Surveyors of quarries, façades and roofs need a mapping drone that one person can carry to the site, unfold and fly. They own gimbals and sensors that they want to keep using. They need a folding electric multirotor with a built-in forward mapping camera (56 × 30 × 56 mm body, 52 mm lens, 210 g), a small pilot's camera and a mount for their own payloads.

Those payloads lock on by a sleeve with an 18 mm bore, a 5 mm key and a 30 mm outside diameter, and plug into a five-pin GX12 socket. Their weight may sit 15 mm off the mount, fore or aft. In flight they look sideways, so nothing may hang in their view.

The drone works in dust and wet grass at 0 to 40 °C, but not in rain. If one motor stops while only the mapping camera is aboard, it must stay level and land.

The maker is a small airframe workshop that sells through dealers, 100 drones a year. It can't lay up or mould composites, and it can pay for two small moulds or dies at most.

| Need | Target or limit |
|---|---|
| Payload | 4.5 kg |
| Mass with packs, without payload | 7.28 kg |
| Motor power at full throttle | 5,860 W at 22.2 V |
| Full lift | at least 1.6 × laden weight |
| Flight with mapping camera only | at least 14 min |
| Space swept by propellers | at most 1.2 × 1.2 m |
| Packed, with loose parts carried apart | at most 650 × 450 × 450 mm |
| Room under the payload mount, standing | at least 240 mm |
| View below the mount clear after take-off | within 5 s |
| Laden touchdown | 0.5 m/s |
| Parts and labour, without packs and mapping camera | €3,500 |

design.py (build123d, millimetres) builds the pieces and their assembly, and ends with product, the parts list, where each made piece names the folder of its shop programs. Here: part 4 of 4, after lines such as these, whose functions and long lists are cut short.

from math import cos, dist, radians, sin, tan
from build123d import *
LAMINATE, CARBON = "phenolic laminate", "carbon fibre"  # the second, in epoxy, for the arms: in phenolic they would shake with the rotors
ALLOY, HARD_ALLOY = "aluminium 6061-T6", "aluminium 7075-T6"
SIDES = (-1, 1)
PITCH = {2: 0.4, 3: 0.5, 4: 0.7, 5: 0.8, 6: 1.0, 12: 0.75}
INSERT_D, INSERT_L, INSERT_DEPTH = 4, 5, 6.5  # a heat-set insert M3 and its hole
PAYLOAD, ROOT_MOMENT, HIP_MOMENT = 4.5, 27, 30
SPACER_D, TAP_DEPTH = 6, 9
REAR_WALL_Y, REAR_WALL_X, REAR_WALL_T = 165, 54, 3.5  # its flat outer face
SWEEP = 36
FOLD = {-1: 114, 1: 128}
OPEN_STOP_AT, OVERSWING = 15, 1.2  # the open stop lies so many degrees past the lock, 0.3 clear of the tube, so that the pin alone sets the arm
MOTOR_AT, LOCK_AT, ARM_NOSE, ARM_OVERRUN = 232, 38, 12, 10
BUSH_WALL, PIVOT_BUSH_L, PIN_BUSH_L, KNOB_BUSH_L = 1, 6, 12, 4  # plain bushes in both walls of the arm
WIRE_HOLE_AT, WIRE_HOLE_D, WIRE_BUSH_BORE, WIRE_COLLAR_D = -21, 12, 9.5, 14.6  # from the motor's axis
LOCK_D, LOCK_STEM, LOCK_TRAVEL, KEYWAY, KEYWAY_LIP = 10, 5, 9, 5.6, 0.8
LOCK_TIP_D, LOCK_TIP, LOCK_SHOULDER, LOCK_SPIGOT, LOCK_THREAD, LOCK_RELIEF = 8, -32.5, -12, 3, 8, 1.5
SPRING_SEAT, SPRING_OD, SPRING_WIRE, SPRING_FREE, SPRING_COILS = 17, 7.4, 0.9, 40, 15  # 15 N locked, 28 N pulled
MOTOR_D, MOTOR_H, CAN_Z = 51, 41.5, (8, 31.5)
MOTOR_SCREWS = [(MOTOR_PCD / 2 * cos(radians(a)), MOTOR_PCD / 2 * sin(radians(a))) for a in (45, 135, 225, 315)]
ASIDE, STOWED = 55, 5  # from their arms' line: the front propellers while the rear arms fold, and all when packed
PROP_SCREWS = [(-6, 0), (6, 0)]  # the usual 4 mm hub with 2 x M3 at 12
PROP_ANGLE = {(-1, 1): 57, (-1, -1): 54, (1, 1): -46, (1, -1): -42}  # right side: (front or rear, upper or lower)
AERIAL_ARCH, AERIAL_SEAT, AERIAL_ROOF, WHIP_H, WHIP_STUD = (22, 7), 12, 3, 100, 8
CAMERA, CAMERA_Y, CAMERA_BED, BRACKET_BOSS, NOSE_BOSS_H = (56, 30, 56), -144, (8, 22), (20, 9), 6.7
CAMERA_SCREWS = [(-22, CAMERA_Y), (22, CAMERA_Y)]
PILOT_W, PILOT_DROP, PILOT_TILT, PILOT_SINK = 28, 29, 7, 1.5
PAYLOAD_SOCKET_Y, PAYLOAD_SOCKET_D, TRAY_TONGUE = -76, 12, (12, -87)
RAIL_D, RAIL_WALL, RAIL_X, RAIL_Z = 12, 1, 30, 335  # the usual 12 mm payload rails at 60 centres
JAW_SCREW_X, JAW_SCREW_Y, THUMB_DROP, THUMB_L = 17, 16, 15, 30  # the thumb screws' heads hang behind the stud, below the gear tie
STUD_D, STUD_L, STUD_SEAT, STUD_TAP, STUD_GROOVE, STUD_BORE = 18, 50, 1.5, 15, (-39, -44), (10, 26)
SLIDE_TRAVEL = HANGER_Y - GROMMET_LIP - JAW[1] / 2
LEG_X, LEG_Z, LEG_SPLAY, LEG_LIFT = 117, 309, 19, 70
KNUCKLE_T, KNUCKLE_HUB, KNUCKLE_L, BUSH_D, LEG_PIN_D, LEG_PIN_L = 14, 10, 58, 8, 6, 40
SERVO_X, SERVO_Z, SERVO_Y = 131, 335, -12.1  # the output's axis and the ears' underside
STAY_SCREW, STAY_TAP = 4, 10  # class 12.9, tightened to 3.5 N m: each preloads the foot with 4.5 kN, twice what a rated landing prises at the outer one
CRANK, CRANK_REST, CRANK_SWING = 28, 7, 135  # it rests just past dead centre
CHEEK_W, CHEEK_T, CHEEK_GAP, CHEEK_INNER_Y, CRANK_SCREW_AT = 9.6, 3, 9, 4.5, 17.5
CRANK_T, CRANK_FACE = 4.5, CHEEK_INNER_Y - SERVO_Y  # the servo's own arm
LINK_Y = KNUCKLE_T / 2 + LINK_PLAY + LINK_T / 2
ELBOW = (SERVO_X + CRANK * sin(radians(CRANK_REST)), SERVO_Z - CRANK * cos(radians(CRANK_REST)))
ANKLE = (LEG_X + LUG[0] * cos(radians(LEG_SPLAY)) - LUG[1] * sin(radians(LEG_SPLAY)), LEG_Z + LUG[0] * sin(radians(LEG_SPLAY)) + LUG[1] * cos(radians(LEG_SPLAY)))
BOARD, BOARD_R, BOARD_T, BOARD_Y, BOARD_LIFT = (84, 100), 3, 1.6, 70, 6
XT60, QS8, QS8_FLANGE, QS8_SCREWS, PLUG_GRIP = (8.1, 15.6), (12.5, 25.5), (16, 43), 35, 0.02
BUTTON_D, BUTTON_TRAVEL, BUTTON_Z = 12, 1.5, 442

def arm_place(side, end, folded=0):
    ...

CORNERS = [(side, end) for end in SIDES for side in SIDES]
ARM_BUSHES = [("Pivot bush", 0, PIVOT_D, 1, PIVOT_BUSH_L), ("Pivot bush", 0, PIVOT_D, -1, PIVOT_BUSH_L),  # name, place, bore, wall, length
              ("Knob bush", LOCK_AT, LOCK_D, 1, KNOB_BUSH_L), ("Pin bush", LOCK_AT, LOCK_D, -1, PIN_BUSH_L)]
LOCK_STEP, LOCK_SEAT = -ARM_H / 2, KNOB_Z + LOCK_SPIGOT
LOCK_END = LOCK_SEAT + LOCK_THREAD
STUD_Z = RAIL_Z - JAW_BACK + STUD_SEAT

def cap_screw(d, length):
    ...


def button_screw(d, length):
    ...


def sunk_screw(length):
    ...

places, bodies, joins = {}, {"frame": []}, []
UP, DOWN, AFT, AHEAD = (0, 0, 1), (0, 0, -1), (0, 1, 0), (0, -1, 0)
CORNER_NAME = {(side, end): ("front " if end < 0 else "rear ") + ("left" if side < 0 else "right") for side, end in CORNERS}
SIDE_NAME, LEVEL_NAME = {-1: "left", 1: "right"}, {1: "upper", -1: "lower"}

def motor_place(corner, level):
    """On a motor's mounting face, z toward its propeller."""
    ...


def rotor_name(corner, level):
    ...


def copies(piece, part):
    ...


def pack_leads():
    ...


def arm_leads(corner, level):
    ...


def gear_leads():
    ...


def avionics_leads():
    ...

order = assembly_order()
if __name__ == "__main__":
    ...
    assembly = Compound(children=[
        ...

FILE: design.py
        *copies("Cap screw M3x16", cap_screw(3, 16)),  # Cap screw M3x16
        *copies("Cap screw M3x20", cap_screw(3, 20)),  # Cap screw M3x20
        *copies("Cap screw M4x10", cap_screw(4, 10)),  # Cap screw M4x10
        *copies("Cap screw M6x16", cap_screw(6, 16)),  # Cap screw M6x16
        *copies("Cap screw M6x20", cap_screw(6, 20)),  # Cap screw M6x20
        *copies("Button screw M3x6", button_screw(3, 6)),  # Button screw M3x6
        *copies("Button screw M3x8", button_screw(3, 8)),  # Button screw M3x8
        *copies("Button screw M3x10", button_screw(3, 10)),  # Button screw M3x10
        *copies("Button screw M3x12", button_screw(3, 12)),  # Button screw M3x12
        *copies("Button screw M3x20", button_screw(3, 20)),  # Button screw M3x20
        *copies("Button screw M4x10", button_screw(4, 10)),  # Button screw M4x10
        *copies("Button screw M4x40", button_screw(4, 40)),  # Button screw M4x40
        *copies("Sunk screw M3x8", sunk_screw(8)),  # Sunk screw M3x8
        *copies("Sunk screw M3x10", sunk_screw(10)),  # Sunk screw M3x10
        *copies("Sunk screw M3x14", sunk_screw(14)),  # Sunk screw M3x14
        *copies("Sunk screw M3x30", sunk_screw(30)),  # Sunk screw M3x30
    ])

    def made(material, finish, **more):
        return {"material": material, "finish": finish, **more}

    def bought(name, material, finish, grams, **more):
        return {"bought": name, "material": material, "finish": finish, "grams": grams, **more}

    def thread(d, start, end, male=False):
        return {"male": male, "d": d, "pitch": PITCH[d], "from": start, "to": end}

    BLACK, WEAVE, NYLON, RED = "#141416 anodised", "#1c1d22 plastic", "#121318 plastic", "#c0182a anodised"
    MOTOR, SERVO = "brushless outrunner motor 4217, 360 KV, 22.2 V, 900 W, shaft 4", "hobby servo standard, digital, 7.4 V, 3.2 N m, with rubber grommets in its ears and an aluminium arm"
    BUTTON = "panel push button 12 mm, momentary, raised, 2 A"
    own = {
        **dict.fromkeys(["Bottom plate", "Top plate", "Motor plate", "Platform", "Pack tray", "Bulkhead", "Cage lid", "Servo plate", "Gear tie", "Service door", "Leg", "Skid", "Payload rail"], made(LAMINATE, WEAVE)), "Arm": made(CARBON, WEAVE),
        **dict.fromkeys(["Frame spacer", "Pivot post", "Platform post", "Bay post", "Cage post", "Root post", "Disc stem", "Leg cup", "Leg knuckle", "Cage floor", "Crank stay", "Rail cap", "Upper jaw", "Lower jaw", "Bolt sleeve"], made(ALLOY, BLACK)),
        **dict.fromkeys(["Front wall", "Side wall", "Rear wall", "Nose box", "Camera bracket", "Tee", "Leg plug"], made("PA12", NYLON)), **dict.fromkeys(["Root insert", "Mirrored root insert", "Motor block"], made("ASA", NYLON)),
        "Lock pin": made(HARD_ALLOY, RED, threads=[thread(4, [0, 0, LOCK_END], [0, 0, LOCK_SEAT + LOCK_RELIEF], True)]), "Lock knob": made(ALLOY, RED, threads=[thread(4, [0, 0, LOCK_SPIGOT], [0, 0, LOCK_SPIGOT + TAP_DEPTH])]),
        **dict.fromkeys(["Payload stud", "Gear link", "Crank cheek"], made(HARD_ALLOY, BLACK)), "Heat sink": made("aluminium 6063-T6", BLACK), "Board cover": made("PC", "clear"), "Tray liner": made("PET", "black plastic"),
        "Lock spring": made("stainless steel 304", "stainless steel"), "Propeller cap": made(ALLOY, "polished aluminium"), "Rail hanger": made("aluminium 5052-H32", BLACK),
        "Pivot shim": made("acetal (POM)", "black plastic"), "Aerial base": made("resin", "#a87a2a plastic"), "Damping pad": made("foam", "dark grey foam"), "Pack pad": made("foam", "dark grey foam"), "Power board": made("FR4", "black plastic"),
        "Front foot": made("rubber EPDM", "black rubber", folder="foot"), "Rear foot": made("rubber EPDM", "#c8242c rubber", folder="foot")}
    standards = {"Cap screw": "ISO4762", "Button screw": "ISO7380", "Sunk screw": "ISO10642", "Set screw": "ISO4026", "Lock nut": "ISO10511", "Washer": "ISO7089"}
    pieces = {
        **{name: {"folder": name.lower().replace(" ", "_"), **words} for name, words in own.items()},
        **{name: {"bought": name.replace(kind, standard), "finish": "blackened steel"} for name in places for kind, standard in standards.items() if name.startswith(kind)},
        "Block bolt": {"bought": "ISO4762 M6x12", "finish": "stainless steel"}, "Aerial nut": {"bought": "ISO4035 M6"}, "Insert M3": {"bought": f"INSERT M3x{INSERT_L}"},
        "Stay screw": {"bought": f"ISO4762 M{STAY_SCREW}x20 12.9", "finish": "blackened steel"}, "Root washer": bought("large washer ISO 7093 M3, 3.2 x 9 x 0.8", "steel", "blackened steel", 0.35),
        "Leg pin": bought(f"hardened and ground shaft {LEG_PIN_D} h6 x {LEG_PIN_L}", "stainless steel 420", "blackened steel", 8.8),
        "Spring pin": bought("slotted spring pin ISO 8752 3 x 10, heavy duty, 6.32 kN", "spring steel", "oiled spring steel", 0.3, flexible=True),
        "Motor base": bought(MOTOR, "aluminium", "polished aluminium", 26, threads=[thread(3, [x, y, 0], [x, y, 6]) for x, y in MOTOR_SCREWS]),
        "Motor stator": bought(MOTOR, "copper on silicon steel", "copper", 82), "Motor bearing": bought(MOTOR, "steel", "steel", 3), "Motor can": bought(MOTOR, "steel and neodymium", "#0c0c0e paint", 52),
        "Motor bell": bought(MOTOR, "aluminium and steel", "polished aluminium", 20, threads=[thread(3, [x, y, MOTOR_H], [x, y, MOTOR_H - 8]) for x, y in PROP_SCREWS]),
        "Propeller CCW": bought("carbon propeller 18 x 6.1 inch, anticlockwise", "carbon fibre", "#4a4a48 plastic", 32), "Propeller CW": bought("carbon propeller 18 x 6.1 inch, clockwise", "carbon fibre", "#4a4a48 plastic", 32),
        "Speed controller": bought("brushless speed controller 22.2 V 40 A, opto, with heat spreader and three 3.5 mm sockets", "FR4 and aluminium", "black plastic", 32),
        "Motor plug": bought("3.5 mm bullet plug 50 A, sleeved", "gold-plated brass", "black rubber", 0.6),
        "Anchor nut": bought("bond-on anchor nut M3, flange 8", "stainless steel 304", "stainless steel", 0.4, threads=[thread(3, [0, 0, 0], [0, 0, 3.5])]),
        "Wire bush": bought(f"rubber cable bush for a {WIRE_HOLE_D} mm hole, bore {WIRE_BUSH_BORE}", "rubber", "black rubber", 0.5, flexible=True),
        **{name: bought(f"plastic plain bush {d} x {d + 2 * BUSH_WALL} x {length}, ISO 3547", "filled PA66", "dark grey plastic", round(0.005 * d * length, 1)) for name, _, d, _, length in ARM_BUSHES},
        "Gear servo": bought(SERVO, "aluminium and PA6", "black plastic", 64), "Servo crank": bought(SERVO, "aluminium", BLACK, 6, threads=[thread(3, [CRANK_SCREW_AT, 0, CRANK_FACE], [CRANK_SCREW_AT, 0, CRANK_FACE - CRANK_T])]),
        "Crank pin": bought("hardened dowel pin ISO 8734 5 m6 x 16", "stainless steel 420", "steel", 2.4), "Cheek spacer": bought("aluminium round spacer 3.2 x 6 x 9", "aluminium", "plain aluminium", 0.5),
        "Ankle pin": bought("shoulder screw 6 x 25, M5, ISO 7379, 12.9", "alloy steel 12.9", "blackened steel", 9.3, threads=[thread(5, [0, 0, -2.4], [0, 0, -9.5], True)]),
        "Thumb screw": bought(f"knurled thumb screw M4 x {THUMB_L}, with collar and locking patch, head 16 x 9.5", "stainless steel 303", "blackened steel", 10, threads=[thread(4, [0, 0, 0], [0, 0, -THUMB_L], True)]),
        "Thumb spacer": bought("aluminium round spacer 4.2 x 8 x 15", "aluminium", BLACK, 1.5), "Cover spacer": bought("nylon round spacer 3.2 x 6 x 12", "PA6", "black plastic", 0.3),
        "Payload socket": bought("circular panel socket GX12, keyed, 5 pins, 5 A", "nickel zinc and PA6", "nickel", 5, threads=[thread(PAYLOAD_SOCKET_D, [0, 0, 0], [0, 0, -8], True)]),
        "Leg bush": bought("flanged composite bush 6 x 8 x 4, flange 12", "mild steel strip with sintered bronze and PTFE lining", "tin-plated steel", 1.1),
        "Board spacer": bought("aluminium round spacer M3 x 6, threaded, outside 6", "aluminium", "plain aluminium", 0.4, threads=[thread(3, [0, 0, 0], [0, 0, BOARD_LIFT])]),
        "Rail damper": bought("rubber grommet for a 16 mm hole, 16 x 12, 2 mm panel", "rubber", "black rubber", 1.4, flexible=True),
        "Lead grommet": bought("rubber grommet for a 12 mm hole, 12 x 9, 2.5 mm panel", "rubber", "black rubber", 1, flexible=True),
        "Flight pack": bought("lithium polymer battery pack 6S 22.2 V 8 Ah, 25 C, 200 A continuous, with balance lead", "lithium polymer", "black plastic", 1190),
        "Pack strap": bought("hook-and-loop battery strap 20 x 400", "webbing", "black fabric", 8, flexible=True), "Gate strap": bought("hook-and-loop battery strap 20 x 250", "webbing", "black fabric", 5, flexible=True),
        "Flight controller": bought("flight controller 5 V 2.5 W, 14 outputs, with gyroscopes, accelerometers and barometer", "plastic", "dark grey plastic", 45),
        "Satellite disc": bought("satellite receiver with compass 5 V 0.5 W, disc 87", "plastic", "#2a2b2e plastic", 55),
        "Whip aerial": bought("whip aerial 915 MHz with bulkhead stud", "plastic", "black rubber", 12, threads=[thread(6, [0, 0, 0], [0, 0, -WHIP_STUD], True)]),
        "Control aerial": bought("dipole aerial 2.4 GHz with bulkhead stud", "plastic", "black rubber", 7, threads=[thread(6, [0, 0, 0], [0, 0, -WHIP_STUD], True)]),
        "Video aerial": bought("circularly polarised aerial 5.8 GHz with bulkhead stud", "plastic", "black plastic", 8, threads=[thread(6, [0, 0, 0], [0, 0, -WHIP_STUD], True)]),
        "Receiver": bought("radio receiver 2.4 GHz 5 V 0.5 W, with two aerial sockets", "plastic", "black plastic", 17), "Telemetry modem": bought("telemetry modem 915 MHz 5 V 2 W", "aluminium", "dark grey plastic", 18),
        "Video sender": bought("video transmitter 5.8 GHz 600 mW, 12 V 3.5 W, with aerial socket", "aluminium", "plain aluminium", 18), "Servo regulator": bought("switching regulator module 22.2 V to 7.4 V 8 A", "FR4 and aluminium", "blue plastic", 25),
        "Gear sequencer": bought("retract controller module 7.4 V, one input, two reversible outputs", "FR4", "#55544e plastic", 12), "Gear plug": bought("connector block, keyed, 5 ways at 2.54, 5 A", "PA6", "grey plastic", 3),
        "Mapping camera": bought("mapping camera 24 MP with 25 mm lens, 12 V 4 W", "aluminium and glass", "#08080a plastic", 210, threads=[thread(3, [x, 0, -CAMERA[2] / 2], [x, 0, 6 - CAMERA[2] / 2]) for x, _ in CAMERA_SCREWS]),
        "Pilot camera": bought("pilot video camera 28 mm, 12 V 1 W", "plastic and glass", "black plastic", 18, threads=[thread(2, [s * PILOT_W / 2, 0, 0], [s * (PILOT_W / 2 - 5), 0, 0]) for s in SIDES]),
        "XT60 socket": bought("XT60 board socket 60 A", "PA6 and brass", "yellow plastic", 3.4), "XT60 plug": bought("XT60 cable plug 60 A", "PA6 and brass", "yellow plastic", 3.4),
        "QS8 socket": bought(f"QS8 panel socket 180 A, 300 A peak, two M3 holes at {QS8_SCREWS}", "PA6 and brass", "black plastic", 17), "QS8 plug": bought("QS8-S anti-spark cable plug 180 A, 300 A peak", "PA6 and brass", "black plastic", 17),
        "Arming button": bought(BUTTON, "stainless steel 304", "stainless steel", 5, threads=[thread(BUTTON_D, [0, 0, 0], [0, 0, -12], True)]), "Button plunger": bought(BUTTON, "stainless steel 304", "stainless steel", 0.8),
        "Service socket": bought("USB-C panel socket M12, USB 2.0, with lead", "nickel brass and PA6", "nickel", 6, threads=[thread(BUTTON_D, [0, 0, 0], [0, 0, -12], True)]),
        "Button nut": bought("panel nut M12 x 0.75, 14 across flats", "nickel brass", "nickel", 1.1, threads=[thread(BUTTON_D, [0, 0, 0], [0, 0, 3])])}

    def point(spot):
        return [round(v, 3) for v in spot.position]

    def along_arm(corner, level, more):
        """The turn that lays a propeller along its arm for folding."""
        side, end = corner
        return (side * (end * SWEEP + more - PROP_ANGLE[end, level]) * side * end + 90) % 180 - 90

    joints, stops, springs, drives = [], [], [], []

    for k, corner in enumerate(CORNERS):
        (side, end), name, root = corner, CORNER_NAME[corner], arm_place(*corner)
        front, rear, insert = (side, -1), (side, 1), next(copy for copy in bodies[f"{name} arm"] if "root insert" in copy.lower())
        first = {f"{name} lock": LOCK_TRAVEL, **{rotor_name(c, level): along_arm(c, level, ASIDE if c[1] < end else -c[1] * STOWED) for c in (front, rear) for level in SIDES}}
        if end < 0:  # the rear arm folds first, and the front arm outside it
            first |= {f"{CORNER_NAME[rear]} lock": LOCK_TRAVEL, f"{CORNER_NAME[rear]} fold": FOLD[1]}
        joints += [
            {"name": f"{name} fold", "type": "hinge", "on": "frame", "moves": f"{name} arm", "at": point(root), "axis": [0, 0, -side * end], "range": [-OVERSWING, FOLD[end]], "after": first, "holds_by": [f"Lock pin-{k + 1}", "Bottom plate-1"]},
            {"name": f"{name} lock", "type": "slide", "on": f"{name} arm", "moves": f"{name} lock", "at": point(root * Pos(LOCK_AT, 0)), "axis": UP, "range": [0, LOCK_TRAVEL]}]
        stops += [{"joint": f"{name} fold", "at": -OVERSWING, "between": [f"Arm-{k + 1}", f"Frame spacer-{k + 1}"]}, {"joint": f"{name} fold", "at": FOLD[end], "between": [f"Arm-{k + 1}", f"Frame spacer-{k + 5}"]},
                  {"joint": f"{name} lock", "at": 0, "between": [f"Lock knob-{k + 1}", insert]}, {"joint": f"{name} lock", "at": LOCK_TRAVEL, "between": [f"Lock pin-{k + 1}", insert]}]
        springs.append({"copy": f"Lock spring-{k + 1}", "from": [f"{name} arm", point(root * Pos(LOCK_AT, 0, SPRING_SEAT))], "to": [f"{name} lock", point(root * Pos(LOCK_AT, 0, LOCK_SHOULDER))]})
        for n, level in enumerate((1, -1), 2 * k + 1):
            rotor = rotor_name(corner, level)
            joints.append({"name": rotor, "type": "hinge", "on": f"{name} arm", "moves": rotor, "at": point(motor_place(corner, level)), "axis": [0, 0, side * end]})
            drives.append({"joint": rotor, "by": [f"Motor base-{n}", f"Motor bell-{n}"], "rated": 0.6, "peak": 0.9, "speed": 36300})
    loops = []
    for k, side in enumerate(SIDES, 1):
        name, axis = SIDE_NAME[side], [0, -side, 0]
        joints += [{"name": f"{name} retract", "type": "hinge", "on": "frame", "moves": f"{name} crank", "at": [side * SERVO_X, 0, SERVO_Z], "axis": axis, "range": [0, CRANK_SWING], "lifted": True},
                   {"name": f"{name} elbow", "type": "hinge", "on": f"{name} crank", "moves": f"{name} link", "at": [side * ELBOW[0], LINK_Y, ELBOW[1]], "axis": axis},
                   {"name": f"{name} leg", "type": "hinge", "on": "frame", "moves": f"{name} leg", "at": [side * LEG_X, 0, LEG_Z], "axis": axis, "range": [-1, LEG_LIFT + 1], "lifted": True}]
        loops.append({"between": [f"{name} link", f"{name} leg"], "at": [side * ANKLE[0], LINK_Y, ANKLE[1]], "axis": axis})
        stops.append({"joint": f"{name} retract", "at": 0, "between": [f"Gear link-{k}", f"Cage floor-{k}"]})
        drives.append({"joint": f"{name} retract", "by": [f"Gear servo-{k}", f"Servo crank-{k}"], "rated": 1.1, "peak": 3.2, "speed": 35})
    joints.append({"name": "payload slide", "type": "slide", "on": "frame", "moves": "slide", "at": [0, 0, RAIL_Z], "axis": AFT, "range": [-SLIDE_TRAVEL, SLIDE_TRAVEL], "holds_by": ["Lower jaw-1", "Payload rail-1"]})
    joints.append({"name": "arming", "type": "slide", "on": "frame", "moves": "plunger", "at": [0, REAR_WALL_Y, BUTTON_Z], "axis": AHEAD, "range": [0, BUTTON_TRAVEL]})
    stops += [{"joint": "payload slide", "at": end * SLIDE_TRAVEL, "between": ["Lower jaw-1", f"Rail damper-{end + 2}"]} for end in SIDES]

    def rotors(turns, front=None):
        """All eight so many turns on; given the front propellers' angle, they stop for folding."""
        return {rotor_name(c, level): 360 * turns + (0 if front is None else along_arm(c, level, front if c[1] < 0 else -STOWED)) for c in CORNERS for level in SIDES}

    def arms(motion, values):
        return {f"{CORNER_NAME[c]} {motion}": values[c[1]] for c in CORNERS if c[1] in values}

    retracts = [f"{name} retract" for name in SIDE_NAME.values()]
    show = [
        {"move": {"payload slide": SLIDE_TRAVEL / 2, "arming": BUTTON_TRAVEL}, "seconds": 0.4}, {"move": {"arming": 0, **rotors(1)}, "seconds": 0.5},
        {"move": {**rotors(4), **dict.fromkeys(retracts, CRANK_SWING)}, "seconds": 1.2, "steady": True}, {"move": {**rotors(7), **dict.fromkeys(retracts, 0)}, "seconds": 1.2, "steady": True},
        {"move": {**rotors(8, ASIDE), **arms("lock", {-1: LOCK_TRAVEL, 1: LOCK_TRAVEL})}, "seconds": 0.6}, {"move": arms("fold", {1: FOLD[1]}), "seconds": 0.9},
        {"move": rotors(8, STOWED), "seconds": 0.3}, {"move": arms("fold", {-1: FOLD[-1]}), "seconds": 0.9}, {"move": arms("lock", {-1: 0, 1: 0}), "seconds": 0.3}]
    product = {
        "name": "Folding coaxial mapping multirotor, eight rotors on four arms", "yearly": 100,
        "pieces": pieces, "bodies": bodies, "joins": joins, "joints": joints, "stops": stops, "loops": loops, "springs": springs, "drives": drives,
        # As on other multirotors, nothing in this bus may open in flight, so it has no fuse: the flight controller watches its voltage and current, and lands. The packs are charged outside, by their balance leads. Pulling the plugs cuts every drive.
        # Each motor, 33 A, 0.85 N m and 6050 rpm at full throttle, when the four pairs lift 230 N: its own 40 A speed controller in the arm, limited to 34 A, fed from an XT60 socket by 14 AWG,
        # commanded by the flight controller through a two-core lead, signal and return; three 16 AWG phase leads on bullet plugs. No brake or encoder.
        # 5 V, 3 A, from the board: flight controller, and through it receiver (three cores), modem and satellite receiver with compass (six each). Pack voltage and current come in the same lead.
        # 12 V, 3 A, from the board, a pair of pins each: mapping camera, video sender and, through that, the pilot camera (three cores). The flight controller triggers the mapping camera (two cores).
        # Pack voltage, 5 A, fused on the board: the payload socket, whose other three pins are the flight controller's serial link to the gimbal.
        # 7.4 V, 8 A, from the servo regulator, fused on the board: both gear plugs by the red and black loops. The right plug's five ways are plus, minus, the flight controller's command, and the sequencer's two outputs;
        # the left one is reversed, and crosses the tray to its servo.
        # Both 5 A fuses sit in clips behind the service doors. The flight controller's USB port is led to the service socket in the rear wall.
        # The arming button goes to the flight controller (two cores), which holds all eight speed controllers off until it is pressed. The rotors are then started and cut by radio, from a distance.
        "cables": [*pack_leads(), *[lead for c in CORNERS for level in SIDES for lead in arm_leads(c, level)], *gear_leads(), *avionics_leads()],
        "order": order, "show": show, "tools": [{"on": "Payload stud-1", "at": [0, 0, STUD_Z - STUD_L], "payload_kg": PAYLOAD}], "balances": True,
        "carries": [{"on": ["Payload stud-1"], "newtons": round(9.81 * PAYLOAD)}],
        "spec": {"grams": 4900 + 2 * 1190, "volts": 22.2, "watts": 5860,
                 "loads": [{"on": f"Motor block-{k + 1}", "newtons": round(1000 * ROOT_MOMENT / MOTOR_AT), "way": UP, "at": point(arm_place(*c) * Pos(MOTOR_AT, 0))} for k, c in enumerate(CORNERS) if c[0] > 0]
                 + [{"joint": "right leg", "newton_metres": HIP_MOMENT}]}}
